A firm rents out small animated figures for shop windows and exhibitions. Their limbs are thin, visitors grab and jam them, and each figure goes straight on to the next hirer. The firm needs a slim metal-gear coreless servo that turns a joint to a commanded angle. It must survive a held limb and stay free of visible wobble. Between hires the firm's workshop opens, cleans and greases it, using one small cross-head screwdriver. The figures stand in dry rooms, so no water rating is needed.

Frames, horns, receivers and supplies are already in the fleet, and their sizes are fixed. The servo may be tilted as it enters the frame.

| Need | Target or limit |
|---|---|
| Volume | 3,000 a year |
| Price | 90 euros at most, first year's tooling included |
| Torque at 6 V | 0.27 N m rated, 0.83 N m stalled |
| Load on a 20 mm horn | 1.4 kg |
| Speed, unloaded at 6 V | 450 degrees/s |
| Travel | 180 degrees for pulses of 500 to 2500 microseconds |
| Free play at the output | 1 degree at most |
| Jammed limb | 10 s at 6 V without damage |
| Supply | 4.8 to 6 V, 2 A at most |
| Mass with lead | 45 g at most |
| Frame opening | 37.5 x 15.5 mm |
| Frame fixings | four, on 7.5 x 42.5 mm; each needs a 4.2 mm hole with a 2.5 mm slot to the end |
| Height from the frame's face | 15 mm above, 22 mm below |
| Horn | 25-tooth spline, 5.9 mm outside, M3 screw |
| Lead | at least 200 mm, three-way JR-type plug |

## Design

**What a grabbed limb does**

For a held limb the design load is a stall at 0.83 N m. On a 20 mm horn that is 0.83 / 0.02 = 41.5 N, pulling sideways on the output shaft as well as twisting it. Normal work is 1.4 kg on the same horn: 1.4 x 9.81 x 0.02 = 0.275 N m, in effect the rated torque.

The 15.5 mm opening leaves a body 15 mm wide. With walls of 0.85 mm, 13.3 mm remains inside, and that width decides most of the gear train.

**Motor and ratio**

I take a bought coreless motor, 12 mm across and 13 mm long. A brushed one needs two wires and a single H-bridge; a brushless one needs three phases of electronics, which the price doesn't favour.

Winding, bridge, shunt and wires come to 4.1 ohms, so a stall at 6 V draws 6 / 4.1 = 1.46 A, inside the 2 A limit. At 3.15 mN m per ampere the motor gives 4.6 mN m. A ratio of 224.9 and an assumed efficiency of 0.8 turn that into 0.83 N m. Unloaded, 16,950 rpm / 224.9 = 75 rpm, or 450 degrees/s.

**Four stages folded onto two pins**

Three stages would need about 6.1 to 1 each. An 8-tooth pinion then wants a 49-tooth wheel, 15 mm across at module 0.3, which doesn't fit in 13.3 mm. Four stages do fit: 8:42, 11:36, 9:38 and 10:31. The largest wheel is 12.9 mm across.

Laid out in a row, the four centre distances add up to 29.8 mm. With half the output gear and half the motor added, the row is about 42 mm long, more than the case. So gears 1 and 3 share a middle pin and gear 2 runs on an outer pin. Motor and output are then only 15.7 mm apart.

The outer pin stands almost above the motor shaft. A raised boss bridges the motor pinion and holds it. Wheel 1 slides in beneath the boss, wheel 2 is hollow and hangs round it, and wheel 3 runs over the output gear, in a neck of its shaft. Above the deck the train takes 9.6 mm of height.

**Teeth, from brass to hardened steel**

The last mesh carries 0.83 N m / 6.2 mm = 134 N, the third about 50 N, the second 13 N and the first under 4 N. Materials follow that:

- First mesh: brass C360.
- Second mesh: 42CrMo4, bought toughened, which saves a heat treatment.
- Last two meshes: case-hardened 16MnCr5. Their flank stress at stall is estimated at 1,800 MPa.

The last stage has module 0.4 and teeth 3.2 mm wide; the others have module 0.3.

In gears 1 to 3 the pinion is pressed into a toothed hole in its wheel. A plain round press fit would carry torque by friction alone; here the teeth carry it.

Both mesh forces on gear 3 pull the same way. They bend the middle pin, 1.99 mm across, with about 0.37 N m over its 9.6 mm span, or some 480 MPa. The pins are therefore hardened 100Cr6.

**Holding the output against a side pull**

Plain bushes would be cheaper, but their wear would soon show as wobble. I use two catalogue ball bearings with centres 8 mm apart. The upper one, 6 x 10 x 2.5 mm, sits in the roof.

The lower one can't stand beneath the gear, because wheel 1 reaches to within 1.75 mm of the output axis. It goes inside the gear's underside, 5 x 8 x 2 mm, on a hollow post. A shim picked at assembly leaves 0.05 mm of end float.

The shaft is thinnest at its 4.3 mm neck. There 0.83 N m gives 16T/(pi d^3) = 53 MPa in torsion, and about 0.25 N m of bending adds 32M/(pi d^3) = 32 MPa. Combined they make 97 MPa; even doubled at the fillets, that is far below the core's yield of about 600 MPa, so the neck may be that thin.

**Sensing the horn, not the gears**

A 5 kilohm potentiometer sits under the deck on the output axis, and its shaft rises through the hollow post. Sensing an intermediate gear would leave the last mesh's play unseen. A PA6 coupling with crush ribs joins shaft and gear without play.

**Surviving a jam**

At stall the winding turns 1.46^2 x 3.9 = 8.3 W into heat. After about 2 s the controller cuts the current to 0.65 A, which leaves 1.6 W. That still holds 0.65 x 3.15 x 224.9 x 0.8 = 0.37 N m, above the rated load. The motor sits in a close aluminium bore that carries heat to the case.

**A case in three milled pieces**

A moulded plastic case is cheap per piece, but it would keep the motor's heat in and could creep round the pressed pins. Die casting needs three dies, paid for by 3,000 sets in the first year, and the bearing and pin seats would still have to be machined. I mill 6061-T6 and anodise it black. Steel would break the 45 g limit.

The middle piece is open to the motor and electronics from below and carries the gears above. Milling asks for rounded pocket corners, mostly 1.6 mm in radius, and for seats that a cutter reaches from one side. The middle and top pieces each have their two pin holes finished by one cutter, in the set-up that cuts the seam face and bearing seat, because gear centres depend on them.

The flange belongs to the top piece, 2 mm thick, with its underside 19.6 mm above the base.

Wheels and pinions are turned and hobbed. The coupling and the rubber grommet are small enough for simple moulds.

**Wires**

The control board rests against the underside of a ledge beside the motor, below the potentiometer. Two wires run to the motor and three to the sensor, with loops that let the board be lifted out. None crosses a moving joint.

The 250 mm ribbon leaves at the lower seam. The cover squeezes the grommet's neck by 0.3 mm, which relieves the solder joints. The grommet stands out 2.7 mm and makes the body 38.7 mm long there, so the servo enters the frame tilted, lead first.

**Assembly and service**

1. Press the outer pin into its boss, slide gear 1 under it, and press the middle pin through gear 1 into the deck.
2. Fit the motor and potentiometer from below, then gear 2 and the shim.
3. Lower the output gear and gear 3 together, already meshed, and put on the top case.
4. Fit the soldered board, the grommet and the cover, and drive four M1.6 x 20 screws from below, through cover and middle piece into the top case.

Those four screws also open the servo for service. All its screws have a cross recess, and the board is held by a dab of silicone that peels off.

**Check against the brief**

- Volume: suits milling and hobbing from bar.
- Price: not costed. The brushed motor, catalogue bearings, toughened bar and lack of casting dies serve it; the many set-ups on the output gear work against it. Quotes must be added up before release.
- Torque: 0.83 N m stalled by calculation, with no margin, since it rests on the efficiency of 0.8. To be tested.
- Load of 1.4 kg and rated torque: need 0.49 A at most, below the 0.65 A limit. Met by calculation.
- Speed: 450 degrees/s by calculation, also without margin. To be tested. If speed or torque falls short, the motor needs a winding of lower resistance.
- Travel and pulses: the sensor's 220-degree track covers 180 degrees. The firmware is to be tested.
- Free play: the teeth give about 0.4 degrees and play on the pins brings it to an estimated 0.6. The pin holes' 0.03 mm position tolerance must be added. To be tested.
- Wobble: not shown; bearing play and sliding fits must be worked out at the horn.
- Jam for 10 s: to be tested, once the winding's temperature is worked out and the lower bearing's load is set against its static rating: 142 x 5.55 / 7.95 = 99 N from the gear, and about 20 N from the horn's side pull.
- Supply: 1.46 A at stall, within the limit. At 4.8 V, 4.8 / 4.1 = 1.17 A still covers the load. A reversal stays near the stall current only if the controller brakes the motor first: to be tested.
- Mass: 35.2 g nominal; a piece-by-piece estimate with all wires reaches 38.5 g. Met either way.
- Opening: 36 x 15 mm body in 37.5 x 15.5 mm. Met, entered tilted.
- Fixings and horn: 4.2 mm holes with 2.5 mm slots on 7.5 x 42.5 mm; 25 teeth, 5.9 mm, M3. Met.
- Height: 13.5 of 15 mm above and 19.6 of 22 mm below. Met.
- Lead: 250 mm, over the 200 asked, with the JR-type plug. Met.
- One screwdriver: met for opening, cleaning and greasing, though gear 1 stays on its pressed pin and is cleaned in place. The sensor's key also fits half a turn out, so the output must be marked before it is lifted, until shaft, coupling and gear are keyed one way. There is little room for the driver at the four short screws inside, and wear of the aluminium threads is to be tested; if they strip, they need steel inserts.

Some weak spots stay open. The middle pin's bending loads one end of the last mesh and raises its flank stress by an estimated 30 %, to 2,340 MPa at stall. Case-hardened flanks endure about 1,500 MPa, so the teeth need crowning and their life at stall working out. The second mesh is soft for its load and needs hardening. Runout of the pressed wheels may make some gears bind or run rough, so the drawings must limit it. The pinions' bores have to be lapped at assembly. The motor has no spark suppression, so interference with the receiver needs a test, and capacitors if it fails. There is no slipping clutch, so a limb wrenched by hand can load the teeth beyond the stall figures. The buyer must be asked how hard, to size a clutch or the teeth. There are no gaskets, which dry rooms allow.

design.py (build123d, millimetres) builds the pieces and their assembly, and ends with product, the parts list, where each made piece names the folder of its shop programs. Its other words: bodies: what moves as one, the first standing still; joins: how the copies of a body hold; joints: a tree, each at 0 in the pose drawn; couples: gears, screws, belts and cables; cables: drawn only; order: each copy with the way it comes from, and how far; show: about six seconds of the product at work; yearly: how many are made in a year; spec: the ratings, loads, sizes and flows of such a product; drives: what moves each axis; tools: tool points with their payload; tolerances: datums, sizes and fits that matter, by piece. Part 1 of 2:

FILE: design.py
"""Slim coreless servo, 36 x 15 x 29.2: milled aluminium case, four spur stages, 25-tooth output."""

import math

from build123d import *


# Case. Its three pieces share one origin, the middle of the base; the motor end is -y. Its fits leave room for the anodising, 0.005 a face.
WIDTH, LENGTH, HEIGHT = 15, 36, 29.2
LOW_SEAM, DECK = 3.8, 16.6
CORNER_R, TOP_CHAMFER, BASE_CHAMFER, EDGE_BREAK = 1, 0.6, 0.5, 0.1
BOSS_D, BOSS_TOP, SHAFT_HOLE_D = 10.5, 29.7, 6.2
TAB_SPAN, TAB_UNDER, TAB_T, TAB_ROOT_R = 48.5, 19.6, 2, 0.2
MOUNT_PITCH, MOUNT_D, MOUNT_SLOT = (7.5, 42.5), 4.2, 2.5  # on a frame with a cut-out of 37.5 x 15.5, entered tilted, lead first
SCREW_PITCH, RECESS_D, RECESS_DEPTH = (11.8, 32.8), 3.4, 0.9
WALL, SCREW_LAND, POCKET_R = 0.85, 1.7, 1.6
LIP_PLAY, LIP_LEAD_IN, LEDGE, LEAD_IN, SEAT_LEAD_IN = 0.05, 0.25, 0.5, 0.15, 0.3
FLOOR_T, ROOF_T, DECK_T = 0.8, 0.9, 1
DECK_LIP_W, DECK_LIP_H, DECK_LIP_FROM, DECK_LIP_PLAY = 0.8, 1, 11.5, 0.025  # once anodised, the lips keep both bearings in line within 7 minutes of arc
RIB_W, SEAT_RING_D, PARTITION = 3.4, 11.8, 0.85

# Screws: M1.6 with the low pan head of JCIS 10-70 no. 0 type 3 and a locking patch
SCREW_D, SCREW_P, SCREW_CORE, SCREW_CLEAR, HEAD_D, HEAD_H = 1.6, 0.35, 1.25, 1.8, 2.8, 0.85
CASE_SCREW_L, SHORT_SCREW_L, CASE_THREAD_L, CASE_DRILL_L = 20, 3, 5, 6.2

# Gear train, 224.9 to 1
MODULE, LAST_MODULE = 0.3, 0.4  # the three fast stages take the finest hob
BACKLASH = {MODULE: 0.01, LAST_MODULE: 0.015}  # off the teeth of the pinions and the output gear
WHEEL_BACKLASH = {1: 0.06, 2: 0.03, 3: 0.025}  # off the wheels' teeth, most at the motor; with the play on the pins, 0.6 degrees at the output
PRESSURE_ANGLE, SHIFT, TIP_TRIM, ROOT_ROUND = 20, 0.5, 0.1, 0.3  # pinions are shifted out, wheels as far in
MOTOR_Z, WHEEL_Z, PINION_Z, OUTPUT_Z = 8, {1: 42, 2: 36, 3: 38}, {1: 11, 2: 9, 3: 10}, 31
PINION_M = {1: MODULE, 2: MODULE, 3: LAST_MODULE}
OUTPUT_Y = 5.5
MIDDLE_Y = OUTPUT_Y - LAST_MODULE * (OUTPUT_Z + PINION_Z[3]) / 2
OUTER_Y = MIDDLE_Y - MODULE * (WHEEL_Z[3] + PINION_Z[2]) / 2
MOTOR_Y = MIDDLE_Y - MODULE * (WHEEL_Z[1] + MOTOR_Z) / 2

# Compound gears: each pinion's turned-down teeth are pressed into the toothed hole of its wheel
BRIDGE_D, BRIDGE_TOP, CHANNEL_W, CHANNEL_H = 5.6, 20, 13.3, 1.4  # gear 1 reaches under the outer pin's boss
CEILING, END_FLOAT = 26.2, 0.15  # gears that overlap stand 0.35 or more apart, and 0.2 at the end of their float
GEAR_Y = {1: MIDDLE_Y, 2: OUTER_Y, 3: MIDDLE_Y}
GEAR_FOOT = {1: DECK, 2: BRIDGE_TOP, 3: 20.05}
PINION_L = {1: GEAR_FOOT[3] - DECK, 2: CEILING - END_FLOAT - GEAR_FOOT[2], 3: CEILING - END_FLOAT - GEAR_FOOT[3]}
COLLAR_WALL, COLLARS = 0.35, {1: (0.15, 0.15), 2: (0.1, 0.25), 3: (0.25, 0.5)}  # thrust collars below and above
WHEEL_W, SEAT_L, HUB_D = {1: 1, 2: 1.4, 3: 1.6}, {1: 1.4, 2: 1.8, 3: 1.6}, {1: 5, 2: 8.4}
DISH_D, DISH = 7, {1: 0, 2: 1.6, 3: 0}  # wheel 2 is hollow underneath, and its rim hangs round the boss
WHEEL_L = {n: DISH[n] + SEAT_L[n] for n in SEAT_L}
SEAT_AT = {1: COLLARS[1][0], 2: COLLARS[2][0], 3: PINION_L[3] - COLLARS[3][1] - SEAT_L[3]}
SEAT_STEP, SEAT_PRESS, FLANK_PLAY, PILOT_OVER = {1: 0.4, 2: 0.4, 3: 0.6}, 0.02, 0.02, 0.3  # the tips of the teeth press, their flanks slip in

# Gear pins: pressed into the deck; the middle pin is a push fit in the top case, whose hole is the size of the gears' bores
MIDDLE_BORE, OUTER_BORE, PIN_PLAY, PIN_PRESS, PIN_TOP = 2, 1.5, 0.01, 0.01, 28.25
OUTER_TOP_PLAY, PIN_POSITION = 0.04, 0.03  # the outer pin's hole takes up the error in the pins' pitch, and still backs the pin at stall
BORE_D = {1: MIDDLE_BORE, 2: OUTER_BORE, 3: MIDDLE_BORE}
MIDDLE_PIN_D, OUTER_PIN_D = MIDDLE_BORE - PIN_PLAY, OUTER_BORE - PIN_PLAY
MIDDLE_PIN_L, MIDDLE_PIN_FOOT, OUTER_PIN_L, OUTER_PIN_FOOT = 13.8, 14.3, 9.8, 18.3

# Ball bearings (bore, outside, width): the turning ring is lightly pressed, the standing ring slides
UPPER_BEARING, LOWER_BEARING = (6, 10, 2.5), (5, 8, 2)  # MR106 and MR85
POST_D, POST_SHOULDER, POST_TOP, POST_BORE = 5.8, 18.3, 20.4, 2.2
UPPER_RELIEF_D, LOWER_RELIEF_D, RELIEF = 9, 7.2, 0.2
SLIDE_FIT, SEAT_UNDER, JOURNAL_OVER = 0.02, 0.004, 0.001  # H7 and g6 once anodised; K6 and k4, ground and left unplated
SHIM_D, SHIM_T, OUTPUT_FLOAT = 6, 0.2, 0.05  # the shim under the lower bearing is picked to give this float
UPPER_SEAT_D, LOWER_SEAT_D = UPPER_BEARING[1] + SLIDE_FIT, LOWER_BEARING[1] - SEAT_UNDER
UPPER_JOURNAL_D, LOWER_JOURNAL_D = UPPER_BEARING[0] + JOURNAL_OVER, LOWER_BEARING[0] - SLIDE_FIT

# Output gear; its origin is the underside of the hub
SPLINE_Z, SPLINE_D, SPLINE_ROOT_D, SPLINE_TOP = 25, 5.9, 5.36, 33.1  # the 25T servo horn spline
SPLINE_L, SPLINE_CHAMFER, GROOVE_ANGLE = 3.8, 0.4, 90
HORN_SCREW_D, HORN_SCREW_P, HORN_CORE_D, HORN_SINK_D = 3, 0.5, 2.5, 3.4  # M3 horn screw
HORN_THREAD_L, HORN_DRILL_L = 5, 6
OUTPUT_FOOT = POST_SHOULDER + SHIM_T
OUTPUT_L, OUTPUT_SHOULDER = SPLINE_TOP - OUTPUT_FOOT, CEILING - OUTPUT_FOOT
OUTPUT_HUB_D, OUTPUT_HUB_L, OUTPUT_W = 9.6, 1.8, 3.2
NECK_D, NECK_L, NECK_R, SHOULDER_D = 4.3, 2.4, 0.3, 6.6  # wheel 3 runs in the neck
SOCKET, SOCKET_AT, SOCKET_DEPTH = (5.6, 3.2), LOWER_BEARING[2] + RELIEF, 2

# Sensor coupling: it slips into the socket and over the flats, and its crush ribs take out the play
COUPLING_L, COUPLING_R, COUPLING_PLAY, CRUSH, CRUSH_W, CRUSH_LEAD, CRUSH_PITCH = 1.9, 0.3, 0.25, 0.09, 0.5, 0.5, (1.9, 1)

# Coreless motor 1213
MOTOR_D, MOTOR_L, MOTOR_BORE_D, MOTOR_FACE = 12, 13, 12.1, DECK - DECK_T
MOTOR_PILOT_D, MOTOR_PILOT_H, MOTOR_SCREW_PITCH, MOTOR_THREAD_L = 4, 0.4, 9, 2.6
MOTOR_SHAFT_D, MOTOR_SHAFT_L, MOTOR_TAG_PITCH, MOTOR_TAG_L = 1, 2.2, 7, 1
MOTOR_PINION_L, MOTOR_PINION_BORE, MOTOR_PINION_BAND = 1.5, 0.99, 0.004  # a press fit on the h4 shaft at both ends of the band
CAN_T, CAN_FRONT, BRUSH_CAP_T, CAP_BOSS, MAGNET_D, MAGNET_END = 0.6, 3, 1.2, (3, 0.5), 8.8, 9.6
AIR_GAP, COIL_CLEAR, DISC_T, COMMUTATOR_D, UNIT_PLAY, UNIT_FLOAT, TAG_T, MOTOR_TAG_W = 0.2, 0.3, 0.7, 2.4, 0.02, 0.05, 0.3, 1.4

# Potentiometer; its origin is the face of its ears
POT_FACE, POT_W, POT_R, POT_ABOVE, POT_BELOW, POT_ROOM = 13.8, 9, 2, 1.6, 2.3, 0.15
POT_EAR, POT_EAR_W, POT_EAR_T = (4.2, 6.2), 3.2, 0.8
POT_BUSH_D, POT_BUSH_TOP, POT_SHAFT_D, POT_FLATS, POT_SHAFT_L, POT_FLAT_L = 3, 2.5, 2, 1.3, 8.8, 1.9
POT_TAG_PITCH, POT_TAG_Y, POT_TAG_L, POT_TAG_W, WIPER_D, WIPER_T = 2.5, -3.5, 1.2, 0.9, 6.8, 1

# Board, insulator and grommet
BOARD_T, BOARD_UNDER, BOARD_ENDS, BOARD_PLAY = 0.8, 4.6, (-3.7, 15.9), 0.2
LEAD_PAD_PITCH, LEAD_PAD_Y, MOTOR_PAD_PITCH, MOTOR_PAD_Y, POT_PAD_Y = 2, 11.2, 10, -1.7, 7.4
FILM_T, FILM_PLAY = 0.2, 0.3
GROMMET_NECK, GROMMET_FLANGE, GROMMET_NOSE, GROMMET_HOLE = (5.4, 3), (6.4, 4.2), (5.4, 2.9), (3.3, 1)
GROMMET_SQUEEZE = 0.3  # the cover shuts the neck on the ribbon, which relieves its solder joints
GROMMET_INNER_T, GROMMET_OUTER_T, GROMMET_NOSE_L, GROMMET_SEAT = 0.8, 1.2, 1.5, (8.6, 2.2)

# Lead and JR servo plug: three sockets at 2.54 for 0.64 square pins
CORE_D, MOTOR_WIRE_D, POT_WIRE_D, FAN = 1.15, 0.7, 0.6, 1.3  # the cores part before the plug
POT_WIRE_BEND, POT_LOOP_Y, MOTOR_WIRE_BEND, MOTOR_LOOP_Y = 2.2, 13.5, 2.25, 4
PLUG_W, PLUG_T, PLUG_L, PLUG_PITCH = 7.7, 2.5, 14, 2.54
PLUG_GRIP_W, PLUG_GRIP_L, PLUG_KEY, PLUG_GRIP_KEY = 8.1, 5, 0.4, 0.3
WINDOW_W, WINDOW_FROM, WINDOW_DEPTH, TONGUE_W, TONGUE_TIP = 7, 4.2, 0.55, 1.8, 6.1
MOUTH, MOUTH_FLARE, MOUTH_L, CELL = 0.9, 1.7, 0.9, (1.7, 1.6)
CONTACT_BOX_L, CONTACT_L, CONTACT_T, CONTACT_PIN, CRIMP_L = 5.1, 10.5, 0.2, 0.64, 2
PLUG_X, PLUG_Y, PLUG_HEADING, PLUG_ROLL = 44.1, -19.2, 9.5, 35

ON_BASE = (Align.CENTER, Align.CENTER, Align.MIN)
HANGING = (Align.CENTER, Align.CENTER, Align.MAX)
POT_SCREWS = [(side * POT_EAR[0], OUTPUT_Y + side * POT_EAR[1]) for side in (-1, 1)]
MOTOR_SCREWS = [(side * MOTOR_SCREW_PITCH / 2, MOTOR_Y) for side in (-1, 1)]
CASE_SCREWS = [(sx * SCREW_PITCH[0] / 2, sy * SCREW_PITCH[1] / 2) for sy in (-1, 1) for sx in (-1, 1)]
MOUNT_HOLES = [(sx * MOUNT_PITCH[0] / 2, sy * MOUNT_PITCH[1] / 2) for sy in (-1, 1) for sx in (-1, 1)]
PIN_SEATS = [(MIDDLE_Y, MIDDLE_PIN_D - PIN_PRESS, DECK, MIDDLE_PIN_FOOT), (OUTER_Y, OUTER_PIN_D - PIN_PRESS, BRIDGE_TOP, OUTER_PIN_FOOT)]
PIN_HOLES = [(MIDDLE_Y, MIDDLE_BORE), (OUTER_Y, OUTER_PIN_D + OUTER_TOP_PLAY)]
UPPER_SEAT_TOP = CEILING + UPPER_BEARING[2] + OUTPUT_FLOAT
COVER_LIP_TOP, LEDGE_Z = BOARD_UNDER - END_FLOAT, BOARD_UNDER + BOARD_T
GROMMET_SEAT_DEPTH = GROMMET_FLANGE[1] / 2 + EDGE_BREAK
GROMMET_SEAT_Y = LENGTH / 2 - WALL - GROMMET_SEAT[1] / 2


def level(z):
    return Plane.XY.offset(z)


def polar(radius, angle):
    return radius * math.cos(angle), radius * math.sin(angle)


def rim(part, z, diameter):
    """The round edges of that diameter at that height."""
    return [e for e in part.edges().filter_by(GeomType.CIRCLE) if abs(e.radius - diameter / 2) < 1e-4 and abs(e.arc_center.Z - z) < 1e-4]


# Outlines

def room_corners(inset):
    """The octagon inside the walls and the four screw lands."""
    x, y = WIDTH / 2 - WALL - inset, LENGTH / 2 - WALL - inset
    diagonal = sum(SCREW_PITCH) / 2 - (SCREW_LAND + inset) * math.sqrt(2)
    half = [(x, x - diagonal), (x, diagonal - x), (diagonal - y, y), (y - diagonal, y)]
    return half + [(-px, -py) for px, py in half]


def room(inset=0.0, ends=(-LENGTH, LENGTH), radius=POCKET_R):
    with BuildSketch() as outline:
        Polygon(*room_corners(inset), align=None)
        with Locations((0, sum(ends) / 2)):
            Rectangle(WIDTH, ends[1] - ends[0], mode=Mode.INTERSECT)
        fillet(outline.vertices(), radius)
    return outline.sketch


def tab_outline():
    with BuildSketch() as outline:
        RectangleRounded(WIDTH, TAB_SPAN, CORNER_R)
        with GridLocations(*MOUNT_PITCH, 2, 2):
            Circle(MOUNT_D / 2, mode=Mode.SUBTRACT)
        with GridLocations(MOUNT_PITCH[0], MOUNT_PITCH[1] + MOUNT_D, 2, 2):
            Rectangle(MOUNT_SLOT, MOUNT_D, mode=Mode.SUBTRACT)
    return outline.sketch


def roof_pockets():
    """What is milled out of the roof round the bearing's ring and the rib that holds the pins."""
    with BuildSketch() as outline:
        Polygon(*room_corners(EDGE_BREAK), align=None)
        with Locations((0, OUTPUT_Y)):
            Circle(SEAT_RING_D / 2, mode=Mode.SUBTRACT)
            Rectangle(WIDTH, SEAT_RING_D / 2, mode=Mode.SUBTRACT)
        with Locations((0, (OUTPUT_Y + OUTER_Y) / 2)):
            SlotCenterToCenter(OUTPUT_Y - OUTER_Y, RIB_W, rotation=90, mode=Mode.SUBTRACT)
    with BuildSketch() as rounded:
        for face in outline.faces():
            add(Face(face.outer_wire().offset_2d(-POCKET_R).offset_2d(POCKET_R)))
    return rounded.sketch


def deck_lips():
    outside, inside = room(DECK_LIP_PLAY), room(DECK_LIP_PLAY + DECK_LIP_W)
    with BuildPart() as lips:
        with BuildSketch(level(DECK)):
            add(outside)
        extrude(amount=DECK_LIP_H)
        chamfer(lips.edges().group_by(Axis.Z)[-1], SEAT_LEAD_IN)
        with BuildSketch(level(DECK)):
            add(inside)
            Rectangle(WIDTH, 2 * DECK_LIP_FROM)
        extrude(amount=DECK_LIP_H, mode=Mode.SUBTRACT)
    return lips.part


def board_pocket():
    return room(LEDGE, (MOTOR_Y + MOTOR_BORE_D / 2 + PARTITION, LENGTH))


def head_recesses():
    with BuildSketch() as outline:
        with GridLocations(*SCREW_PITCH, 2, 2):
            Circle(RECESS_D / 2)
        with GridLocations(SCREW_PITCH[0] + RECESS_D, SCREW_PITCH[1] + RECESS_D, 2, 2):
            Rectangle(RECESS_D, RECESS_D)
    return outline.sketch


def tip_d(teeth, shift, module=MODULE):
    return module * (teeth + 2 + 2 * shift) - (TIP_TRIM if shift > 0 else 0)


def root_d(teeth, shift, module=MODULE):
    return module * (teeth - 2.5 + 2 * shift)


def pinion_d(n):
    return tip_d(PINION_Z[n], SHIFT, PINION_M[n])


def seat_d(n):
    return pinion_d(n) - SEAT_STEP[n]


def pilot_d(n):
    return root_d(PINION_Z[n], SHIFT, PINION_M[n]) + PILOT_OVER


def gear_outline(teeth, shift, module=MODULE, outside=None, inside=None, fuller=0.0):
    """Involute teeth, the first on +x."""
    pressure = math.radians(PRESSURE_ANGLE)
    tip, root = (outside or tip_d(teeth, shift, module)) / 2, (inside or root_d(teeth, shift, module)) / 2
    base = module * teeth / 2 * math.cos(pressure)
    thickness = module * (math.pi / 2 + 2 * shift * math.tan(pressure)) - BACKLASH[module] + fuller

    def half_angle(radius):
        roll = math.acos(min(1, base / radius))
        return thickness / (module * teeth) + math.tan(pressure) - pressure - math.tan(roll) + roll

    bottom = root if inside else root + ROOT_ROUND * module
    start = max(base, bottom)
    flank = [(r, half_angle(r)) for r in (start + (tip - start) * (k / 4) ** 1.5 for k in range(5))]
    foot, land, pitch = flank[0][1], flank[-1][1], 2 * math.pi / teeth
    with BuildSketch() as outline:
        with BuildLine():
            for middle in (k * pitch for k in range(teeth)):
                for side in (-1, 1):
                    Spline([polar(r, middle + side * angle) for r, angle in flank])
                    if bottom < start:
                        Line(polar(bottom, middle + side * foot), polar(start, middle + side * foot))
                ThreePointArc(polar(tip, middle - land), polar(tip, middle), polar(tip, middle + land))
                ThreePointArc(polar(bottom, middle + foot), polar(root, middle + pitch / 2), polar(bottom, middle + pitch - foot))
        make_face()
    return outline.sketch


def toothed_hole(n):
    return gear_outline(PINION_Z[n], SHIFT, PINION_M[n], seat_d(n) - SEAT_PRESS, pilot_d(n), FLANK_PLAY)


# Case

def make_top_case():
    tabs, cavity, roof = tab_outline(), room(), roof_pockets()
    tab_top = TAB_UNDER + TAB_T
    with BuildPart(mode=Mode.PRIVATE) as flange:
        with BuildSketch(level(TAB_UNDER)):
            add(tabs)
        extrude(amount=TAB_T)
        chamfer(flange.edges().group_by(Axis.Z)[0] + flange.edges().group_by(Axis.Z)[-1], EDGE_BREAK)
    with BuildPart() as case:
        with BuildSketch(level(DECK)):
            RectangleRounded(WIDTH, LENGTH, CORNER_R)
        extrude(amount=HEIGHT - DECK)
        chamfer(case.edges().group_by(Axis.Z)[-1], TOP_CHAMFER)
        chamfer(case.edges().group_by(Axis.Z)[0], EDGE_BREAK)
        add(flange.part)
        # Blends at the roots of the tabs
        with BuildSketch(Plane.YZ):
            with Locations((0, tab_top)):
                Rectangle(LENGTH + 2 * TAB_ROOT_R, TAB_ROOT_R, align=(Align.CENTER, Align.MIN))
            with Locations(*[(side * (LENGTH / 2 + TAB_ROOT_R), tab_top + TAB_ROOT_R) for side in (-1, 1)]):
                Circle(TAB_ROOT_R, mode=Mode.SUBTRACT)
        extrude(amount=WIDTH / 2 - CORNER_R, both=True)
        with Locations((0, OUTPUT_Y, HEIGHT)):
            Cylinder(BOSS_D / 2, BOSS_TOP - HEIGHT, align=ON_BASE)
        # Gear room and roof pockets
        with BuildSketch(level(DECK)):
            add(cavity)
        extrude(amount=CEILING - DECK, mode=Mode.SUBTRACT)
        with BuildSketch(level(CEILING)):
            add(roof)
        extrude(amount=HEIGHT - ROOF_T - CEILING, dir=(0, 0, 1), mode=Mode.SUBTRACT)
        # Bearing seat, relieved for the inner ring
        with Locations((0, OUTPUT_Y, CEILING)):
            Cylinder(UPPER_SEAT_D / 2, UPPER_SEAT_TOP - CEILING, align=ON_BASE, mode=Mode.SUBTRACT)
            Cylinder(UPPER_RELIEF_D / 2, UPPER_SEAT_TOP + RELIEF - CEILING, align=ON_BASE, mode=Mode.SUBTRACT)
            Cylinder(SHAFT_HOLE_D / 2, BOSS_TOP - CEILING, align=ON_BASE, mode=Mode.SUBTRACT)
            Cone(UPPER_SEAT_D / 2 + SEAT_LEAD_IN, UPPER_SEAT_D / 2, SEAT_LEAD_IN, align=ON_BASE, mode=Mode.SUBTRACT)
        chamfer(rim(case, BOSS_TOP, BOSS_D) + rim(case, BOSS_TOP, SHAFT_HOLE_D), EDGE_BREAK)
        # Pin holes and screw holes
        for y, diameter in PIN_HOLES:
            with Locations((0, y, CEILING)):
                Cylinder(diameter / 2, PIN_TOP - CEILING, align=ON_BASE, mode=Mode.SUBTRACT)
                Cone(diameter / 2 + LEAD_IN, diameter / 2, LEAD_IN, align=ON_BASE, mode=Mode.SUBTRACT)
        with Locations(*[(x, y, DECK) for x, y in CASE_SCREWS]):
            Cylinder(SCREW_D / 2, CASE_THREAD_L, align=ON_BASE, mode=Mode.SUBTRACT)
            Cylinder(SCREW_CORE / 2, CASE_DRILL_L, align=ON_BASE, mode=Mode.SUBTRACT)
    return case.part


def make_middle_case():
    lips, rebate, pocket = deck_lips(), room(), board_pocket()
    with BuildPart() as case:
        with BuildSketch(level(LOW_SEAM)):
            RectangleRounded(WIDTH, LENGTH, CORNER_R)
        extrude(amount=DECK - LOW_SEAM)
        chamfer(case.edges().group_by(Axis.Z)[0] + case.edges().group_by(Axis.Z)[-1], EDGE_BREAK)
        # Deck: lips that locate the top case, bearing post, boss over the motor pinion
        add(lips)
        with Locations((0, OUTPUT_Y, DECK)):
            Cylinder(POST_D / 2, POST_SHOULDER - DECK, align=ON_BASE)
            Cylinder(LOWER_JOURNAL_D / 2, POST_TOP - DECK, align=ON_BASE)
        chamfer(rim(case, POST_TOP, LOWER_JOURNAL_D), SEAT_LEAD_IN)
        with Locations((0, MOTOR_Y, DECK)):
            Cylinder(BRIDGE_D / 2, BRIDGE_TOP - DECK, align=ON_BASE)
        with Locations((0, MIDDLE_Y, DECK)):
            Box(WIDTH, CHANNEL_W, CHANNEL_H, align=ON_BASE, mode=Mode.SUBTRACT)
        # From below: rebate with the board's ledge, board pocket, sensor pocket, motor bore
        with BuildSketch(level(LOW_SEAM)):
            add(rebate)
        extrude(amount=LEDGE_Z - LOW_SEAM, mode=Mode.SUBTRACT)
        with BuildSketch(level(LOW_SEAM)):
            add(pocket)
        extrude(amount=POT_FACE - LOW_SEAM, mode=Mode.SUBTRACT)
        with BuildSketch(level(POT_FACE)):
            with Locations((0, OUTPUT_Y)):
                RectangleRounded(POT_W + 2 * POT_ROOM, POT_W + 2 * POT_ROOM, POT_R + POT_ROOM)
        extrude(amount=MOTOR_FACE - POT_FACE, mode=Mode.SUBTRACT)
        with Locations((0, OUTPUT_Y, POT_FACE)):
            Cylinder(POT_BUSH_D / 2, POT_BUSH_TOP, align=ON_BASE, mode=Mode.SUBTRACT)
            Cylinder(POST_BORE / 2, POST_TOP - POT_FACE, align=ON_BASE, mode=Mode.SUBTRACT)
        with Locations((0, MOTOR_Y, LOW_SEAM)):
            Cylinder(MOTOR_BORE_D / 2, MOTOR_FACE - LOW_SEAM, align=ON_BASE, mode=Mode.SUBTRACT)
            Cylinder(MOTOR_PILOT_D / 2, DECK + CHANNEL_H - LOW_SEAM, align=ON_BASE, mode=Mode.SUBTRACT)
        chamfer(rim(case, LEDGE_Z, MOTOR_BORE_D), SEAT_LEAD_IN)
        # Upper half of the grommet's notch
        with Locations((0, LENGTH / 2, LOW_SEAM)):
            Box(GROMMET_NECK[0], 2 * GROMMET_SEAT[1], GROMMET_NECK[1], mode=Mode.SUBTRACT)
        with BuildSketch(level(LOW_SEAM)):
            with Locations((0, GROMMET_SEAT_Y)):
                SlotOverall(*GROMMET_SEAT)
        extrude(amount=GROMMET_SEAT_DEPTH, mode=Mode.SUBTRACT)
        # Pin seats and screw holes
        for y, diameter, mouth, foot in PIN_SEATS:
            with Locations((0, y, mouth)):
                CounterSinkHole(diameter / 2, diameter / 2 + LEAD_IN, mouth - foot, counter_sink_angle=90)
        with Locations(*[(x, y, DECK) for x, y in CASE_SCREWS + MOTOR_SCREWS]):
            Cylinder(SCREW_CLEAR / 2, DECK - LOW_SEAM, align=HANGING, mode=Mode.SUBTRACT)
        with Locations(*[(x, y, DECK) for x, y in POT_SCREWS]):
            Cylinder(SCREW_D / 2, DECK - POT_FACE, align=HANGING, mode=Mode.SUBTRACT)
    return case.part


def make_bottom_cover():
    lip, pocket, recesses = room(LIP_PLAY), room(LEDGE), head_recesses()
    with BuildPart() as cover:
        with BuildSketch():
            RectangleRounded(WIDTH, LENGTH, CORNER_R)
        extrude(amount=LOW_SEAM)
        chamfer(cover.edges().group_by(Axis.Z)[0], BASE_CHAMFER)
        chamfer(cover.edges().group_by(Axis.Z)[-1], EDGE_BREAK)
        extrude(recesses, amount=RECESS_DEPTH, mode=Mode.SUBTRACT)
        with Locations(*CASE_SCREWS):
            Cylinder(SCREW_CLEAR / 2, LOW_SEAM, align=ON_BASE, mode=Mode.SUBTRACT)
        # The lip locates the cover and keeps the board on its ledge
        with BuildSketch(level(LOW_SEAM)):
            add(lip)
        extrude(amount=COVER_LIP_TOP - LOW_SEAM)
        chamfer(cover.edges().group_by(Axis.Z)[-1], LIP_LEAD_IN)
        with BuildSketch(level(FLOOR_T)):
            add(pocket)
        extrude(amount=BOARD_UNDER, mode=Mode.SUBTRACT)
        # Lower half of the grommet's notch
        with Locations((0, LENGTH / 2, LOW_SEAM)):
            Box(GROMMET_NECK[0], 2 * GROMMET_SEAT[1], GROMMET_NECK[1], mode=Mode.SUBTRACT)
        with BuildSketch(level(LOW_SEAM)):
            with Locations((0, GROMMET_SEAT_Y)):
                SlotOverall(*GROMMET_SEAT)
        extrude(amount=GROMMET_SEAT_DEPTH, both=True, mode=Mode.SUBTRACT)
    return cover.part


# Gears

def make_output_gear():
    teeth = gear_outline(OUTPUT_Z, -SHIFT, LAST_MODULE)
    neck_foot = OUTPUT_HUB_L + OUTPUT_W
    spline_foot, groove_depth = OUTPUT_L - SPLINE_L, (SPLINE_D - SPLINE_ROOT_D) / 2 + EDGE_BREAK / 2
    groove_half = groove_depth * math.tan(math.radians(GROOVE_ANGLE / 2))
    with BuildPart() as gear:
        Cylinder(OUTPUT_HUB_D / 2, OUTPUT_HUB_L, align=ON_BASE)
        with BuildSketch(level(OUTPUT_HUB_L)):
            add(teeth)
        extrude(amount=OUTPUT_W)
        # Neck, shoulder, bearing seat and the spline's blank
        with BuildSketch(Plane.XZ) as shaft:
            Polygon((0, OUTPUT_HUB_L), (SHOULDER_D / 2, OUTPUT_HUB_L), (SHOULDER_D / 2, neck_foot), (NECK_D / 2, neck_foot),
                    (NECK_D / 2, neck_foot + NECK_L), (SHOULDER_D / 2, neck_foot + NECK_L), (SHOULDER_D / 2, OUTPUT_SHOULDER),
                    (UPPER_JOURNAL_D / 2, OUTPUT_SHOULDER), (UPPER_JOURNAL_D / 2, OUTPUT_SHOULDER + UPPER_BEARING[2]),
                    (SPLINE_D / 2, OUTPUT_SHOULDER + UPPER_BEARING[2] + SEAT_LEAD_IN), (SPLINE_D / 2, OUTPUT_L - SPLINE_CHAMFER),
                    (SPLINE_D / 2 - SPLINE_CHAMFER, OUTPUT_L), (0, OUTPUT_L), align=None)
            fillet([v for v in shaft.vertices() if abs(v.X - NECK_D / 2) < 1e-4], NECK_R)
        revolve(axis=Axis.Z)
        with BuildSketch(level(spline_foot)):
            with PolarLocations(SPLINE_ROOT_D / 2, SPLINE_Z, start_angle=180 / SPLINE_Z):
                Polygon((0, 0), (groove_depth, -groove_half), (groove_depth, groove_half), align=None)
        extrude(amount=SPLINE_L, mode=Mode.SUBTRACT)
        with Locations((0, 0, OUTPUT_L)):
            CounterSinkHole(HORN_SCREW_D / 2, HORN_SINK_D / 2, HORN_THREAD_L, counter_sink_angle=90)
            Hole(HORN_CORE_D / 2, HORN_DRILL_L)
        # Seat of the lower bearing and socket of the coupling
        Cylinder(LOWER_SEAT_D / 2, LOWER_BEARING[2], align=ON_BASE, mode=Mode.SUBTRACT)
        Cylinder(LOWER_RELIEF_D / 2, SOCKET_AT, align=ON_BASE, mode=Mode.SUBTRACT)
        chamfer(rim(gear, 0, LOWER_SEAT_D), SEAT_LEAD_IN)
        with BuildSketch(level(SOCKET_AT)):
            SlotOverall(*SOCKET)
        extrude(amount=SOCKET_DEPTH, mode=Mode.SUBTRACT)
    return gear.part


def pinion_blank(n):
    """(radius, length) from the end that takes the wheel: collar, seat with its lead-in, teeth, collar."""
    first, last = COLLARS[n][::-1] if n == 3 else COLLARS[n]
    collar, seat, tip, end = BORE_D[n] / 2 + COLLAR_WALL, seat_d(n) / 2, pinion_d(n) / 2, PINION_L[n]
    return [(collar, 0), (collar, first), (seat - SEAT_LEAD_IN, first), (seat, first + SEAT_LEAD_IN), (seat, first + SEAT_L[n]), (tip, first + SEAT_L[n]),
            (tip, end - last), (collar, end - last), (collar, end)]


def pinion(n):
    teeth = gear_outline(PINION_Z[n], SHIFT, PINION_M[n], pinion_d(n) + TIP_TRIM / 2)
    profile = [(BORE_D[n] / 2, 0), *pinion_blank(n), (BORE_D[n] / 2, PINION_L[n])]
    with BuildPart() as gear:
        with BuildSketch(Plane.XZ):
            Polygon(*([(r, PINION_L[n] - z) for r, z in reversed(profile)] if n == 3 else profile), align=None)
        revolve(axis=Axis.Z)
        chamfer(rim(gear, 0, BORE_D[n]) + rim(gear, PINION_L[n], BORE_D[n]), LEAD_IN)
        extrude(teeth, amount=PINION_L[n], mode=Mode.INTERSECT)
    return gear.part


def wheel(n):
    teeth, hole = gear_outline(WHEEL_Z[n], -SHIFT, fuller=BACKLASH[MODULE] - WHEEL_BACKLASH[n]), toothed_hole(n)
    with BuildPart() as gear:
        extrude(teeth, amount=WHEEL_W[n])
        if n in HUB_D:
            Cylinder(HUB_D[n] / 2, WHEEL_L[n], align=ON_BASE)
        if DISH[n]:
            Cylinder(DISH_D / 2, DISH[n], align=ON_BASE, mode=Mode.SUBTRACT)
        # The hole is countersunk on the side from which the pinion comes
        with Locations(Plane.XY.rotated((180, 0, 0)) if n == 3 else level(WHEEL_L[n])):
            Cone(pilot_d(n) / 2 - SEAT_LEAD_IN, pilot_d(n) / 2 + SEAT_LEAD_IN, 2 * SEAT_LEAD_IN, align=HANGING, mode=Mode.SUBTRACT)
        extrude(hole, amount=WHEEL_L[n], mode=Mode.SUBTRACT)
    return gear.part


def make_first_pinion():
    return pinion(1)


def make_second_pinion():
    return pinion(2)


def make_third_pinion():
    return pinion(3)


def make_first_wheel():
    return wheel(1)


def make_second_wheel():
    return wheel(2)


def make_third_wheel():
    return wheel(3)


def make_motor_pinion():
    teeth = gear_outline(MOTOR_Z, SHIFT)
    with BuildPart() as gear:
        extrude(teeth, amount=MOTOR_PINION_L)
        Hole(MOTOR_PINION_BORE / 2)
        chamfer(rim(gear, 0, MOTOR_PINION_BORE), LEAD_IN)
    return gear.part


def gear_pin(diameter, length):
    with BuildPart() as pin:
        Cylinder(diameter / 2, length, align=ON_BASE)
        chamfer(pin.edges().filter_by(GeomType.CIRCLE), SEAT_LEAD_IN)
    return pin.part


def make_middle_pin():
    return gear_pin(MIDDLE_PIN_D, MIDDLE_PIN_L)


def make_outer_pin():
    return gear_pin(OUTER_PIN_D, OUTER_PIN_L)


# Small made pieces

def make_coupling():
    flank, crest = (SOCKET[1] - COUPLING_PLAY) / 2, (SOCKET[1] + CRUSH) / 2
    end, end_crest = (SOCKET[0] - COUPLING_PLAY) / 2, (SOCKET[0] + CRUSH / 2) / 2
    wall, grip, root = (POT_FLATS + COUPLING_PLAY) / 2, (POT_FLATS - CRUSH) / 2, EDGE_BREAK
    with BuildPart() as coupling:
        with BuildSketch():
            SlotOverall(2 * end, 2 * flank)
            RectangleRounded(POT_SHAFT_D + COUPLING_PLAY, 2 * wall, COUPLING_R, mode=Mode.SUBTRACT)
        extrude(amount=COUPLING_L)
        # Ribs on the flanks and the ends, led in at the top
        for plane, face, tip in ((Plane.YZ.offset(CRUSH_PITCH[0] / 2), flank, crest), (Plane.XZ, end, end_crest)):
            with BuildSketch(plane):
                Polygon((face - root, 0), (tip, 0), (tip, COUPLING_L - CRUSH_LEAD), (face - root, COUPLING_L), align=None)
                mirror(about=Plane.YZ)
            extrude(amount=CRUSH_W / 2, both=True)
        # Ribs in the hole, led in from below
        with BuildSketch(Plane.YZ.offset(CRUSH_PITCH[1] / 2)):
            Polygon((wall + root, 0), (wall + root, COUPLING_L), (grip, COUPLING_L), (grip, CRUSH_LEAD), align=None)
            mirror(about=Plane.YZ)
        extrude(amount=CRUSH_W / 2, both=True)
        mirror(about=Plane.YZ)
    return coupling.part


def make_grommet():
    """Along y, from the case's outer face; the ribbon runs through it."""
    across = Plane.ZX.rotated((0, 90, 0))
    with BuildPart() as grommet:
        for size, start, length in ((GROMMET_FLANGE, -WALL - GROMMET_INNER_T, GROMMET_INNER_T), (GROMMET_FLANGE, 0, GROMMET_OUTER_T)):
            with BuildSketch(across.offset(start)):
                RectangleRounded(*size, LEDGE)
            extrude(amount=length)
        Box(GROMMET_NECK[0], WALL, GROMMET_NECK[1] + GROMMET_SQUEEZE, align=(Align.CENTER, Align.MAX, Align.CENTER))
        with BuildSketch(across.offset(GROMMET_OUTER_T)):
            RectangleRounded(*GROMMET_FLANGE, LEDGE)
        with BuildSketch(across.offset(GROMMET_OUTER_T + GROMMET_NOSE_L)):
            RectangleRounded(*GROMMET_NOSE, LEDGE)
        loft()
        with BuildSketch(across):
            SlotOverall(*GROMMET_HOLE)
        extrude(amount=GROMMET_OUTER_T + GROMMET_NOSE_L, both=True, mode=Mode.SUBTRACT)
    return grommet.part


def make_insulator():
    outline = room(LEDGE + FILM_PLAY)
    with BuildPart() as film:
        extrude(outline, amount=FILM_T)
    return film.part


def board_outline():
    return room(BOARD_PLAY, BOARD_ENDS, CORNER_R)


def make_board():
    outline = board_outline()
    with BuildPart() as board:
        extrude(outline, amount=BOARD_T)
    return board.part


# Bought pieces

def make_motor_stator():
    """Can, central magnet and brush cap; the origin is the middle of the mounting face."""
    can, magnet, bore, pilot = MOTOR_D / 2, MAGNET_D / 2, MOTOR_SHAFT_D / 2 + UNIT_PLAY, MOTOR_PILOT_D / 2 - UNIT_PLAY
    cap, boss, boss_end = BRUSH_CAP_T - MOTOR_L, CAP_BOSS[0] / 2, -MOTOR_L - CAP_BOSS[1]
    with BuildPart() as stator:
        with BuildSketch(Plane.XZ):
            Polygon((bore, MOTOR_PILOT_H), (bore, -MAGNET_END), (magnet, -MAGNET_END), (magnet, -CAN_FRONT), (can - CAN_T, -CAN_FRONT), (can - CAN_T, cap),
                    (bore, cap), (bore, boss_end), (boss, boss_end), (boss, -MOTOR_L), (can, -MOTOR_L),
                    (can, -SEAT_LEAD_IN), (can - SEAT_LEAD_IN, 0), (pilot, 0), (pilot, MOTOR_PILOT_H), align=None)
        revolve(axis=Axis.Z)
        with GridLocations(MOTOR_SCREW_PITCH, 0, 2, 1):
            Cylinder(SCREW_D / 2, MOTOR_THREAD_L, align=HANGING, mode=Mode.SUBTRACT)
        with Locations((0, 0, -MOTOR_L)), GridLocations(MOTOR_TAG_PITCH, 0, 2, 1):
            Box(MOTOR_TAG_W, TAG_T, MOTOR_TAG_L, align=HANGING)
    return stator.part


def make_motor_rotor():
    """Shaft, commutator, disc and the cup-shaped winding. The shaft ends flush with the cap, where an anvil can back it up."""
    shaft, hub, inside, outside = MOTOR_SHAFT_D / 2, COMMUTATOR_D / 2, MAGNET_D / 2 + AIR_GAP, MOTOR_D / 2 - CAN_T - AIR_GAP
    foot, brushes, disc, coil_end = -MOTOR_L - CAP_BOSS[1], BRUSH_CAP_T + UNIT_FLOAT - MOTOR_L, -MAGNET_END - COIL_CLEAR, -CAN_FRONT - COIL_CLEAR
    with BuildPart() as rotor:
        with BuildSketch(Plane.XZ):
            Polygon((0, MOTOR_SHAFT_L), (0, foot), (shaft, foot), (shaft, brushes), (hub, brushes), (hub, disc - DISC_T), (outside, disc - DISC_T),
                    (outside, coil_end), (inside, coil_end), (inside, disc), (hub, disc), (hub, -MAGNET_END - UNIT_FLOAT), (shaft, -MAGNET_END - UNIT_FLOAT),
                    (shaft, MOTOR_SHAFT_L - LEAD_IN), (shaft - LEAD_IN, MOTOR_SHAFT_L), align=None)
        revolve(axis=Axis.Z)
    return rotor.part


def make_pot_body():
    with BuildPart() as pot:
        with BuildSketch(level(-POT_BELOW)):
            RectangleRounded(POT_W, POT_W, POT_R)
        extrude(amount=POT_BELOW + POT_ABOVE)
        with BuildSketch():
            SlotCenterPoint((0, 0), POT_EAR, POT_EAR_W)
            with Locations(POT_EAR, (-POT_EAR[0], -POT_EAR[1])):
                Circle(SCREW_CLEAR / 2, mode=Mode.SUBTRACT)
        extrude(amount=-POT_EAR_T)
        Cylinder(POT_BUSH_D / 2 - UNIT_PLAY, POT_BUSH_TOP - RELIEF, align=ON_BASE)
        Cylinder(POT_SHAFT_D / 2 + UNIT_PLAY, POT_BUSH_TOP, align=ON_BASE, mode=Mode.SUBTRACT)
        Cylinder(WIPER_D / 2 + AIR_GAP, WIPER_T + 2 * UNIT_FLOAT, mode=Mode.SUBTRACT)
        with Locations((0, POT_TAG_Y, -POT_BELOW)), GridLocations(POT_TAG_PITCH, 0, 3, 1):
            Box(POT_TAG_W, TAG_T, POT_TAG_L, align=HANGING)
    return pot.part


def make_pot_shaft():
    with BuildPart() as shaft:
        Cylinder(WIPER_D / 2, WIPER_T)
        Cylinder(POT_SHAFT_D / 2, POT_SHAFT_L, align=ON_BASE)
        chamfer(rim(shaft, POT_SHAFT_L, POT_SHAFT_D), LEAD_IN)
        with Locations((0, 0, POT_SHAFT_L)), GridLocations(0, POT_FLATS + POT_SHAFT_D, 1, 2):
            Box(POT_SHAFT_D, POT_SHAFT_D, POT_FLAT_L, align=HANGING, mode=Mode.SUBTRACT)
    return shaft.part


def inner_ring(bore, outside, width):
    pitch_r, ball_r = (bore + outside) / 4, (outside - bore) / 7
    with BuildPart() as ring:
        with BuildSketch(Plane.XZ):
            with Locations((bore / 2, 0)):
                Rectangle((outside - bore) / 7, width, align=Align.MIN)
            with Locations((pitch_r, width / 2)):
                Circle(ball_r + 0.01, mode=Mode.SUBTRACT)
        revolve(axis=Axis.Z)
    return ring.part


def outer_ring(bore, outside, width):
    pitch_r, ball_r = (bore + outside) / 4, (outside - bore) / 7
    with BuildPart() as ring:
        with BuildSketch(Plane.XZ):
            with Locations((outside / 2, 0)):
                Rectangle((outside - bore) / 7, width, align=(Align.MAX, Align.MIN))
            with Locations((pitch_r, width / 2)):
                Rectangle(ball_r / 2, ball_r / 2)
        revolve(axis=Axis.Z)
        with Locations((0, 0, width / 2)), PolarLocations(pitch_r, 11, start_angle=15):
            Sphere(ball_r)
    return ring.part


def make_upper_inner_ring():
    return inner_ring(*UPPER_BEARING)


def make_upper_outer_ring():
    return outer_ring(*UPPER_BEARING)


def make_lower_inner_ring():
    return inner_ring(*LOWER_BEARING)


def make_lower_outer_ring():
    return outer_ring(*LOWER_BEARING)


def make_shim():
    with BuildPart() as shim:
        Cylinder(SHIM_D / 2, SHIM_T, align=ON_BASE)
        Hole(LOWER_BEARING[0] / 2)
    return shim.part


def pan_screw(length):
    with BuildPart() as screw:
        Cylinder(HEAD_D / 2, HEAD_H, align=ON_BASE)
        fillet(rim(screw, HEAD_H, HEAD_D), HEAD_H / 2)
        Cylinder(SCREW_D / 2, length, align=HANGING)
        chamfer(rim(screw, -length, SCREW_D), LEAD_IN)
        with Locations((0, 0, HEAD_H)), PolarLocations(0, 2, angular_range=180):
            Box(SCREW_D, SCREW_D / 4, HEAD_H * 0.7, align=HANGING, mode=Mode.SUBTRACT)
    return screw.part


def make_case_screw():
    return pan_screw(CASE_SCREW_L)


def make_short_screw():
    return pan_screw(SHORT_SCREW_L)


def make_plug_housing():
    """Along +y from the middle of its face; the latch tongues are on +z."""
    from_face, grip_from = (Align.CENTER, Align.MIN, Align.CENTER), PLUG_L - PLUG_GRIP_L
    with BuildPart() as plug:
        for width, start, key in ((PLUG_W, 0, PLUG_KEY), (PLUG_GRIP_W, grip_from, PLUG_GRIP_KEY)):
            with BuildSketch(Plane.XZ.offset(-start)) as section:
                Rectangle(width, PLUG_T)
                chamfer(section.vertices().group_by(Axis.Y)[0], key)
            extrude(amount=start - PLUG_L)
        with BuildSketch(level(PLUG_T / 2)):
            with Locations((0, WINDOW_FROM)):
                Rectangle(WINDOW_W, grip_from - WINDOW_FROM, align=(Align.CENTER, Align.MIN))
            with Locations((0, TONGUE_TIP)), GridLocations(PLUG_PITCH, 0, 3, 1):
                Rectangle(TONGUE_W, grip_from, align=(Align.CENTER, Align.MIN), mode=Mode.SUBTRACT)
        extrude(amount=-WINDOW_DEPTH, mode=Mode.SUBTRACT)
        for x in (-PLUG_PITCH, 0, PLUG_PITCH):
            with Locations((x, MOUTH_L, 0)):
                Box(CELL[0], PLUG_L, CELL[1], align=from_face, mode=Mode.SUBTRACT)
            with Locations((x, TONGUE_TIP, CELL[1] / 2)):
                Box(TONGUE_W / 2, MOUTH_L, SEAT_LEAD_IN, align=(Align.CENTER, Align.MIN, Align.MAX))
            for side, y in ((MOUTH_FLARE, 0), (MOUTH, MOUTH_L / 2), (MOUTH, MOUTH_L)):
                with BuildSketch(Plane.XZ.offset(-y)), Locations((x, 0)):
                    Rectangle(side, side)
            loft(ruled=True, mode=Mode.SUBTRACT)
    return plug.part


def make_contact():
    """Socket box, web and crimp barrel, along +y."""
    width, height = CELL[0] - 0.2, CELL[1] - 0.1
    from_face = (Align.CENTER, Align.MIN, Align.CENTER)
    with BuildPart() as contact:
        Box(width, CONTACT_BOX_L, height, align=from_face)
        Box(CONTACT_PIN, CONTACT_BOX_L, CONTACT_PIN, align=from_face, mode=Mode.SUBTRACT)
        with Locations((0, 0, -height / 2)):
            Box(width / 2, CONTACT_L, CONTACT_T, align=(Align.CENTER, Align.MIN, Align.MIN))
        with BuildSketch(Plane.XZ.offset(-CONTACT_L)):
            Rectangle(width, height)
            Circle(CORE_D / 2, mode=Mode.SUBTRACT)
        extrude(amount=CRIMP_L)
    return contact.part


# Places

def meshed(angle, teeth, other_teeth, toward):
    """The angle of a gear that lies in direction toward from one standing at angle."""
    return toward + 180 + 180 / other_teeth - (angle - toward) * teeth / other_teeth


TURN = {3: meshed(0, OUTPUT_Z, PINION_Z[3], -90)}
TURN[2] = meshed(TURN[3], WHEEL_Z[3], PINION_Z[2], -90)
TURN[1] = meshed(TURN[2], WHEEL_Z[2], PINION_Z[1], 90)
MOTOR_TURN = meshed(TURN[1], WHEEL_Z[1], MOTOR_Z, -90)
PINION_PLACE = {n: Location((0, GEAR_Y[n], GEAR_FOOT[n]), TURN[n]) for n in TURN}
WHEEL_PLACE = {n: PINION_PLACE[n] * Pos(0, 0, SEAT_AT[n] - DISH[n]) for n in TURN}
PLUG_Z = (PLUG_GRIP_W / 2 - PLUG_GRIP_KEY) * math.sin(math.radians(PLUG_ROLL)) + PLUG_T / 2 * math.cos(math.radians(PLUG_ROLL))
PLUG_PLACE = Location((PLUG_X, PLUG_Y, PLUG_Z), -PLUG_HEADING) * Rot(0, -PLUG_ROLL, 0)

# The ribbon's middle core, 250 long: x, y, z, and the ribbon's roll (0 lies flat, 90 stands on edge with orange uppermost)
LEAD_WAY = [(0, 24, 3.8, 0), (1.5, 32, 4, 25), (6, 41, 5, 65), (13.5, 48, 6, 90), (25, 51, 6.5, 90), (34, 44.5, 8, 90), (41, 32, 10, 90),
            (45.3, 14, 12, 90), (45.6, 2, 13, 90), (41.5, -7.3, 14, 90), (34.5, -10, 14.5, 90), (27, -8, 15, 90), (20, -1, 15, 90), (13.5, 10, 15, 90),
            (9.3, 23, 14.5, 90), (12.8, 30.5, 14, 90), (20, 32, 12.5, 90), (28, 30.5, 10.5, 90), (36.5, 28, 8.5, 90), (44, 24, 7, 90),
            (50, 19.5, 5.7, 80), (51.7, 14, 5.3, 55), (49, 4, 4, 35)]


def lead_core(side):
    """Side -1 is ground, 0 supply, 1 signal: from its pad, through the grommet and round the loop into its contact."""
    plug = Plane(PLUG_PLACE)
    points = [Vector(0, LENGTH / 2 + GROMMET_OUTER_T + GROMMET_NOSE_L, LOW_SEAM)] + [Vector(p[:3]) for p in LEAD_WAY] + [plug.from_local_coords((0, PLUG_L, 0))]
    way = [((side * LEAD_PAD_PITCH, LEAD_PAD_Y, BOARD_UNDER - CORE_D / 2), (0, 1, 0)), ((side * CORE_D, LENGTH / 2 - WALL - GROMMET_INNER_T, LOW_SEAM), (0, 1, 0))]
    for k, (*_, roll) in enumerate(LEAD_WAY):
        before, here, after = points[k:k + 3]
        along = Vector(0, 1, 0) if k == 0 else ((here - before).normalized() + (after - here).normalized()).normalized()
        flat = along.cross(Vector(0, 0, 1)).normalized() * (1 if k < len(LEAD_WAY) / 2 else -1)
        across = flat * math.cos(math.radians(roll)) + Vector(0, 0, math.sin(math.radians(roll)))
        way.append((here + across * side * CORE_D * (FAN if k == len(LEAD_WAY) - 1 else 1), along))
    way += [(plug.from_local_coords((side * PLUG_PITCH, PLUG_L, 0)), -plug.y_dir), (plug.from_local_coords((side * PLUG_PITCH, MOUTH_L + CONTACT_L, 0)), -plug.y_dir)]
    return way

def motor_wire(side):
    """From its tag to its pad under the board, with a loop that lets the board be lifted out."""
    x, z, r = MOTOR_PAD_PITCH / 2, MOTOR_FACE - MOTOR_L - MOTOR_TAG_L * 0.7, MOTOR_WIRE_BEND
    way = [(MOTOR_TAG_PITCH / 2, MOTOR_Y, z, 0, 1), (x - 2 * r, MOTOR_PAD_Y, z, 0, 1), (x - 2 * r, MOTOR_LOOP_Y, z, 0, 1), (x - r, MOTOR_LOOP_Y + r, z, 1, 0),
           (x, MOTOR_LOOP_Y, z, 0, -1), (x, MOTOR_PAD_Y, BOARD_UNDER - MOTOR_WIRE_D / 2, 0, -1)]
    return [((side * px, py, pz), (side * dx, dy, 0)) for px, py, pz, dx, dy in way]


def pot_wire(side):
    """From its tag to its hole in the board, with a loop that lets the board be lifted out."""
    x, tag_y, tag_z, r = side * POT_TAG_PITCH, OUTPUT_Y + POT_TAG_Y, POT_FACE - POT_BELOW - POT_TAG_L, POT_WIRE_BEND
    way = [(tag_y, tag_z, 0, -1), (tag_y + r, tag_z - r, 1, 0), (POT_LOOP_Y, LEDGE_Z + 3 * r, 1, 0), (POT_LOOP_Y + r, LEDGE_Z + 2 * r, 0, -1),
           (POT_LOOP_Y, LEDGE_Z + r, -1, 0), (POT_PAD_Y + r, LEDGE_Z + r, -1, 0), (POT_PAD_Y, LEDGE_Z, 0, -1)]
    return [((x, y, z), (0, dy, dz)) for y, z, dy, dz in way]


def cable(diameter, finish, way):
    return {"d": diameter, "finish": finish, "through": [["case", list(Vector(point)), list(Vector(along))] for point, along in way]}


if __name__ == "__main__":
    case_screw, short_screw, contact = make_case_screw(), make_short_screw(), make_contact()
    assembly = Compound(children=[
        Location() * make_middle_case(),  # Middle case-1
        Location() * make_top_case(),  # Top case-1
        Location() * make_bottom_cover(),  # Bottom cover-1
        *[Location((x, y, RECESS_DEPTH), (180, 0, 0)) * case_screw for x, y in CASE_SCREWS],  # Case screw
        Location((0, OUTPUT_Y, OUTPUT_FOOT)) * make_output_gear(),  # Output gear-1
        Location((0, OUTPUT_Y, OUTPUT_FOOT + SOCKET_AT + SOCKET_DEPTH - COUPLING_L)) * make_coupling(),  # Sensor coupling-1
        Location((0, OUTPUT_Y, CEILING)) * make_upper_inner_ring(),  # Upper bearing inner ring-1
        Location((0, OUTPUT_Y, CEILING)) * make_upper_outer_ring(),  # Upper bearing outer ring-1
        Location((0, OUTPUT_Y, OUTPUT_FOOT)) * make_lower_inner_ring(),  # Lower bearing inner ring-1
        Location((0, OUTPUT_Y, OUTPUT_FOOT)) * make_lower_outer_ring(),  # Lower bearing outer ring-1
        Location((0, OUTPUT_Y, POST_SHOULDER)) * make_shim(),  # Shim-1
        PINION_PLACE[1] * make_first_pinion(),  # First pinion-1
        WHEEL_PLACE[1] * make_first_wheel(),  # First wheel-1
        PINION_PLACE[2] * make_second_pinion(),  # Second pinion-1
        WHEEL_PLACE[2] * make_second_wheel(),  # Second wheel-1
        PINION_PLACE[3] * make_third_pinion(),  # Third pinion-1
        WHEEL_PLACE[3] * make_third_wheel(),  # Third wheel-1
        Location((0, MIDDLE_Y, MIDDLE_PIN_FOOT)) * make_middle_pin(),  # Middle pin-1
        Location((0, OUTER_Y, OUTER_PIN_FOOT)) * make_outer_pin(),  # Outer pin-1
        Location((0, MOTOR_Y, MOTOR_FACE)) * make_motor_stator(),  # Motor stator-1
        Location((0, MOTOR_Y, MOTOR_FACE)) * make_motor_rotor(),  # Motor rotor-1
        Location((0, MOTOR_Y, MOTOR_FACE + MOTOR_SHAFT_L - MOTOR_PINION_L), MOTOR_TURN) * make_motor_pinion(),  # Motor pinion-1
        Location((0, OUTPUT_Y, POT_FACE)) * make_pot_body(),  # Potentiometer-1
        Location((0, OUTPUT_Y, POT_FACE)) * make_pot_shaft(),  # Potentiometer shaft-1
        *[Location((x, y, DECK)) * short_screw for x, y in MOTOR_SCREWS],  # Short screw
        *[Location((x, y, POT_FACE - POT_EAR_T), (180, 0, 0)) * short_screw for x, y in POT_SCREWS],  # Short screw
        Location((0, 0, BOARD_UNDER)) * make_board(),  # Control board-1
        Location((0, 0, FLOOR_T)) * make_insulator(),  # Insulator-1
        Location((0, LENGTH / 2, LOW_SEAM)) * make_grommet(),  # Grommet-1
        PLUG_PLACE * make_plug_housing(),  # Plug housing-1
        *[PLUG_PLACE * Pos(side * PLUG_PITCH, MOUTH_L, 0) * contact for side in (-1, 0, 1)],  # Socket contact
    ])

ALUMINIUM, BRASS, BLACK = "aluminium 6061-T6", "brass C360", "black anodised"
GEAR_STEEL, TOUGH_STEEL, PIN_STEEL = "case-hardening steel 16MnCr5", "alloy steel 42CrMo4", "bearing steel 100Cr6"
MOTOR = "coreless brushed DC motor 1213, 6 V, 3.9 ohm, 3.15 mNm/A, 17700 rpm free, shaft ground to h4, clockwise from the shaft end with plus on its marked tag"
POT = "servo potentiometer 5 kohm, 9 mm, without end stops, 220 degrees of track"
UPPER, LOWER = "ball bearing MR106, 6 x 10 x 2.5, radial play MC4", "ball bearing MR85, 5 x 8 x 2, radial play MC4"
GREASE = "synthetic gear grease, PAO and lithium soap with PTFE, NLGI 1, -40 to 120 C"  # 0.2 g on pins, bores, collars and teeth
PLUG = "JR servo plug, 3 way, 2.54 pitch, for 6 V DC power and signal, 3 A, crimped on its lead"
UP, DOWN = [0, 0, 1], [0, 0, -1]


def thread(male, d, pitch, x, y, start, end):
    return {"male": male, "d": d, "pitch": pitch, "from": [x, y, start], "to": [x, y, end]}


def bought_screw(length, grams):
    return {"bought": f"pan head screw M1.6x{length}, head as JCIS 10-70 no. 0 type 3, cross recess, with locking patch", "material": "steel", "finish": "nickel", "grams": grams,
            "threads": [thread(True, SCREW_D, SCREW_P, 0, 0, 0, -length)]}


def pin_tolerances(bearing_seat, holes):
    """The pin holes (y, z), placed from the seam face and the output bearing's seat; the outer one clocks the piece."""
    places = [[0, y, z] for y, z in holes]
    return {"general": "ISO 2768-mK", "datums": [[(WIDTH - WALL) / 2, 0, DECK], bearing_seat, places[-1]], "features": [{"at": at, "position": PIN_POSITION} for at in places]}


def hinge(name, body, y, z):
    return {"name": name, "type": "hinge", "on": "case", "moves": body, "at": [0, y, z], "axis": UP}


product = {
    "name": "Slim coreless metal-gear servo",
    "yearly": 3000,
    "pieces": {
        "Top case": {"folder": "top_case", "material": ALUMINIUM, "finish": BLACK,
                     "threads": [thread(False, SCREW_D, SCREW_P, x, y, DECK, DECK + CASE_THREAD_L) for x, y in CASE_SCREWS]},
        "Middle case": {"folder": "middle_case", "material": ALUMINIUM, "finish": BLACK,
                        "threads": [thread(False, SCREW_D, SCREW_P, x, y, POT_FACE, DECK) for x, y in POT_SCREWS]},
        "Bottom cover": {"folder": "bottom_cover", "material": ALUMINIUM, "finish": BLACK},
        "Output gear": {"folder": "output_gear", "material": GEAR_STEEL, "finish": "nickel"},
        "First pinion": {"folder": "first_pinion", "material": TOUGH_STEEL, "finish": "steel"},
        "Second pinion": {"folder": "second_pinion", "material": GEAR_STEEL, "finish": "steel"},  # its bore is too small to grind and is lapped at assembly
        "Third pinion": {"folder": "third_pinion", "material": GEAR_STEEL, "finish": "steel"},  # its bore is too small to grind and is lapped at assembly
        "First wheel": {"folder": "first_wheel", "material": BRASS, "finish": "brass"},
        "Second wheel": {"folder": "second_wheel", "material": TOUGH_STEEL, "finish": "steel"},
        "Third wheel": {"folder": "third_wheel", "material": GEAR_STEEL, "finish": "steel"},  # teeth and toothed hole stay as hardened; the pinion's seat is ground
        "Motor pinion": {"folder": "motor_pinion", "material": BRASS, "finish": "brass"},
        "Middle pin": {"folder": "middle_pin", "material": PIN_STEEL, "finish": "steel"},
        "Outer pin": {"folder": "outer_pin", "material": PIN_STEEL, "finish": "steel"},
        "Sensor coupling": {"folder": "sensor_coupling", "material": "PA6", "finish": "white plastic"},
        "Grommet": {"folder": "grommet", "material": "rubber NBR", "finish": "black rubber"},
        "Insulator": {"folder": "insulator", "material": "PET", "finish": "white plastic"},
        "Control board": {"folder": "control_board", "material": "FR4", "finish": "green plastic"},
        "Motor stator": {"bought": MOTOR, "material": "steel", "finish": "nickel", "grams": 6,
                         "threads": [thread(False, SCREW_D, SCREW_P, x, 0, 0, -MOTOR_THREAD_L) for x, _ in MOTOR_SCREWS]},
        "Motor rotor": {"bought": MOTOR, "material": "steel", "finish": "copper", "grams": 1},
        "Potentiometer": {"bought": POT, "material": "PBT-GF30", "finish": "black plastic", "grams": 0.6},
        "Potentiometer shaft": {"bought": POT, "material": "brass", "finish": "brass", "grams": 0.3},
        "Upper bearing inner ring": {"bought": UPPER, "material": PIN_STEEL, "finish": "steel", "grams": 0.2},
        "Upper bearing outer ring": {"bought": UPPER, "material": PIN_STEEL, "finish": "steel", "grams": 0.35},
        "Lower bearing inner ring": {"bought": LOWER, "material": PIN_STEEL, "finish": "steel", "grams": 0.09},
        "Lower bearing outer ring": {"bought": LOWER, "material": PIN_STEEL, "finish": "steel", "grams": 0.16},
        "Shim": {"bought": "shim washer 5 x 6 x 0.2, from a set of 0.1 to 0.45 in steps of 0.05", "material": "stainless steel 304", "finish": "steel", "grams": 0.014},
        "Case screw": bought_screw(CASE_SCREW_L, 0.28),
        "Short screw": bought_screw(SHORT_SCREW_L, 0.07),
        "Plug housing": {"bought": PLUG, "material": "PA6", "finish": "black plastic", "grams": 0.2},
        "Socket contact": {"bought": PLUG, "material": "phosphor bronze", "finish": "nickel", "grams": 0.06},
    },
    "bodies": {
        "case": ["Middle case-1"],
        "output": ["Output gear-1", "Sensor coupling-1", "Potentiometer shaft-1", "Upper bearing inner ring-1", "Lower bearing outer ring-1"],
        "third gear": ["Third pinion-1", "Third wheel-1"],
        "second gear": ["Second pinion-1", "Second wheel-1"],
        "first gear": ["First pinion-1", "First wheel-1"],
        "rotor": ["Motor rotor-1", "Motor pinion-1"],
    },
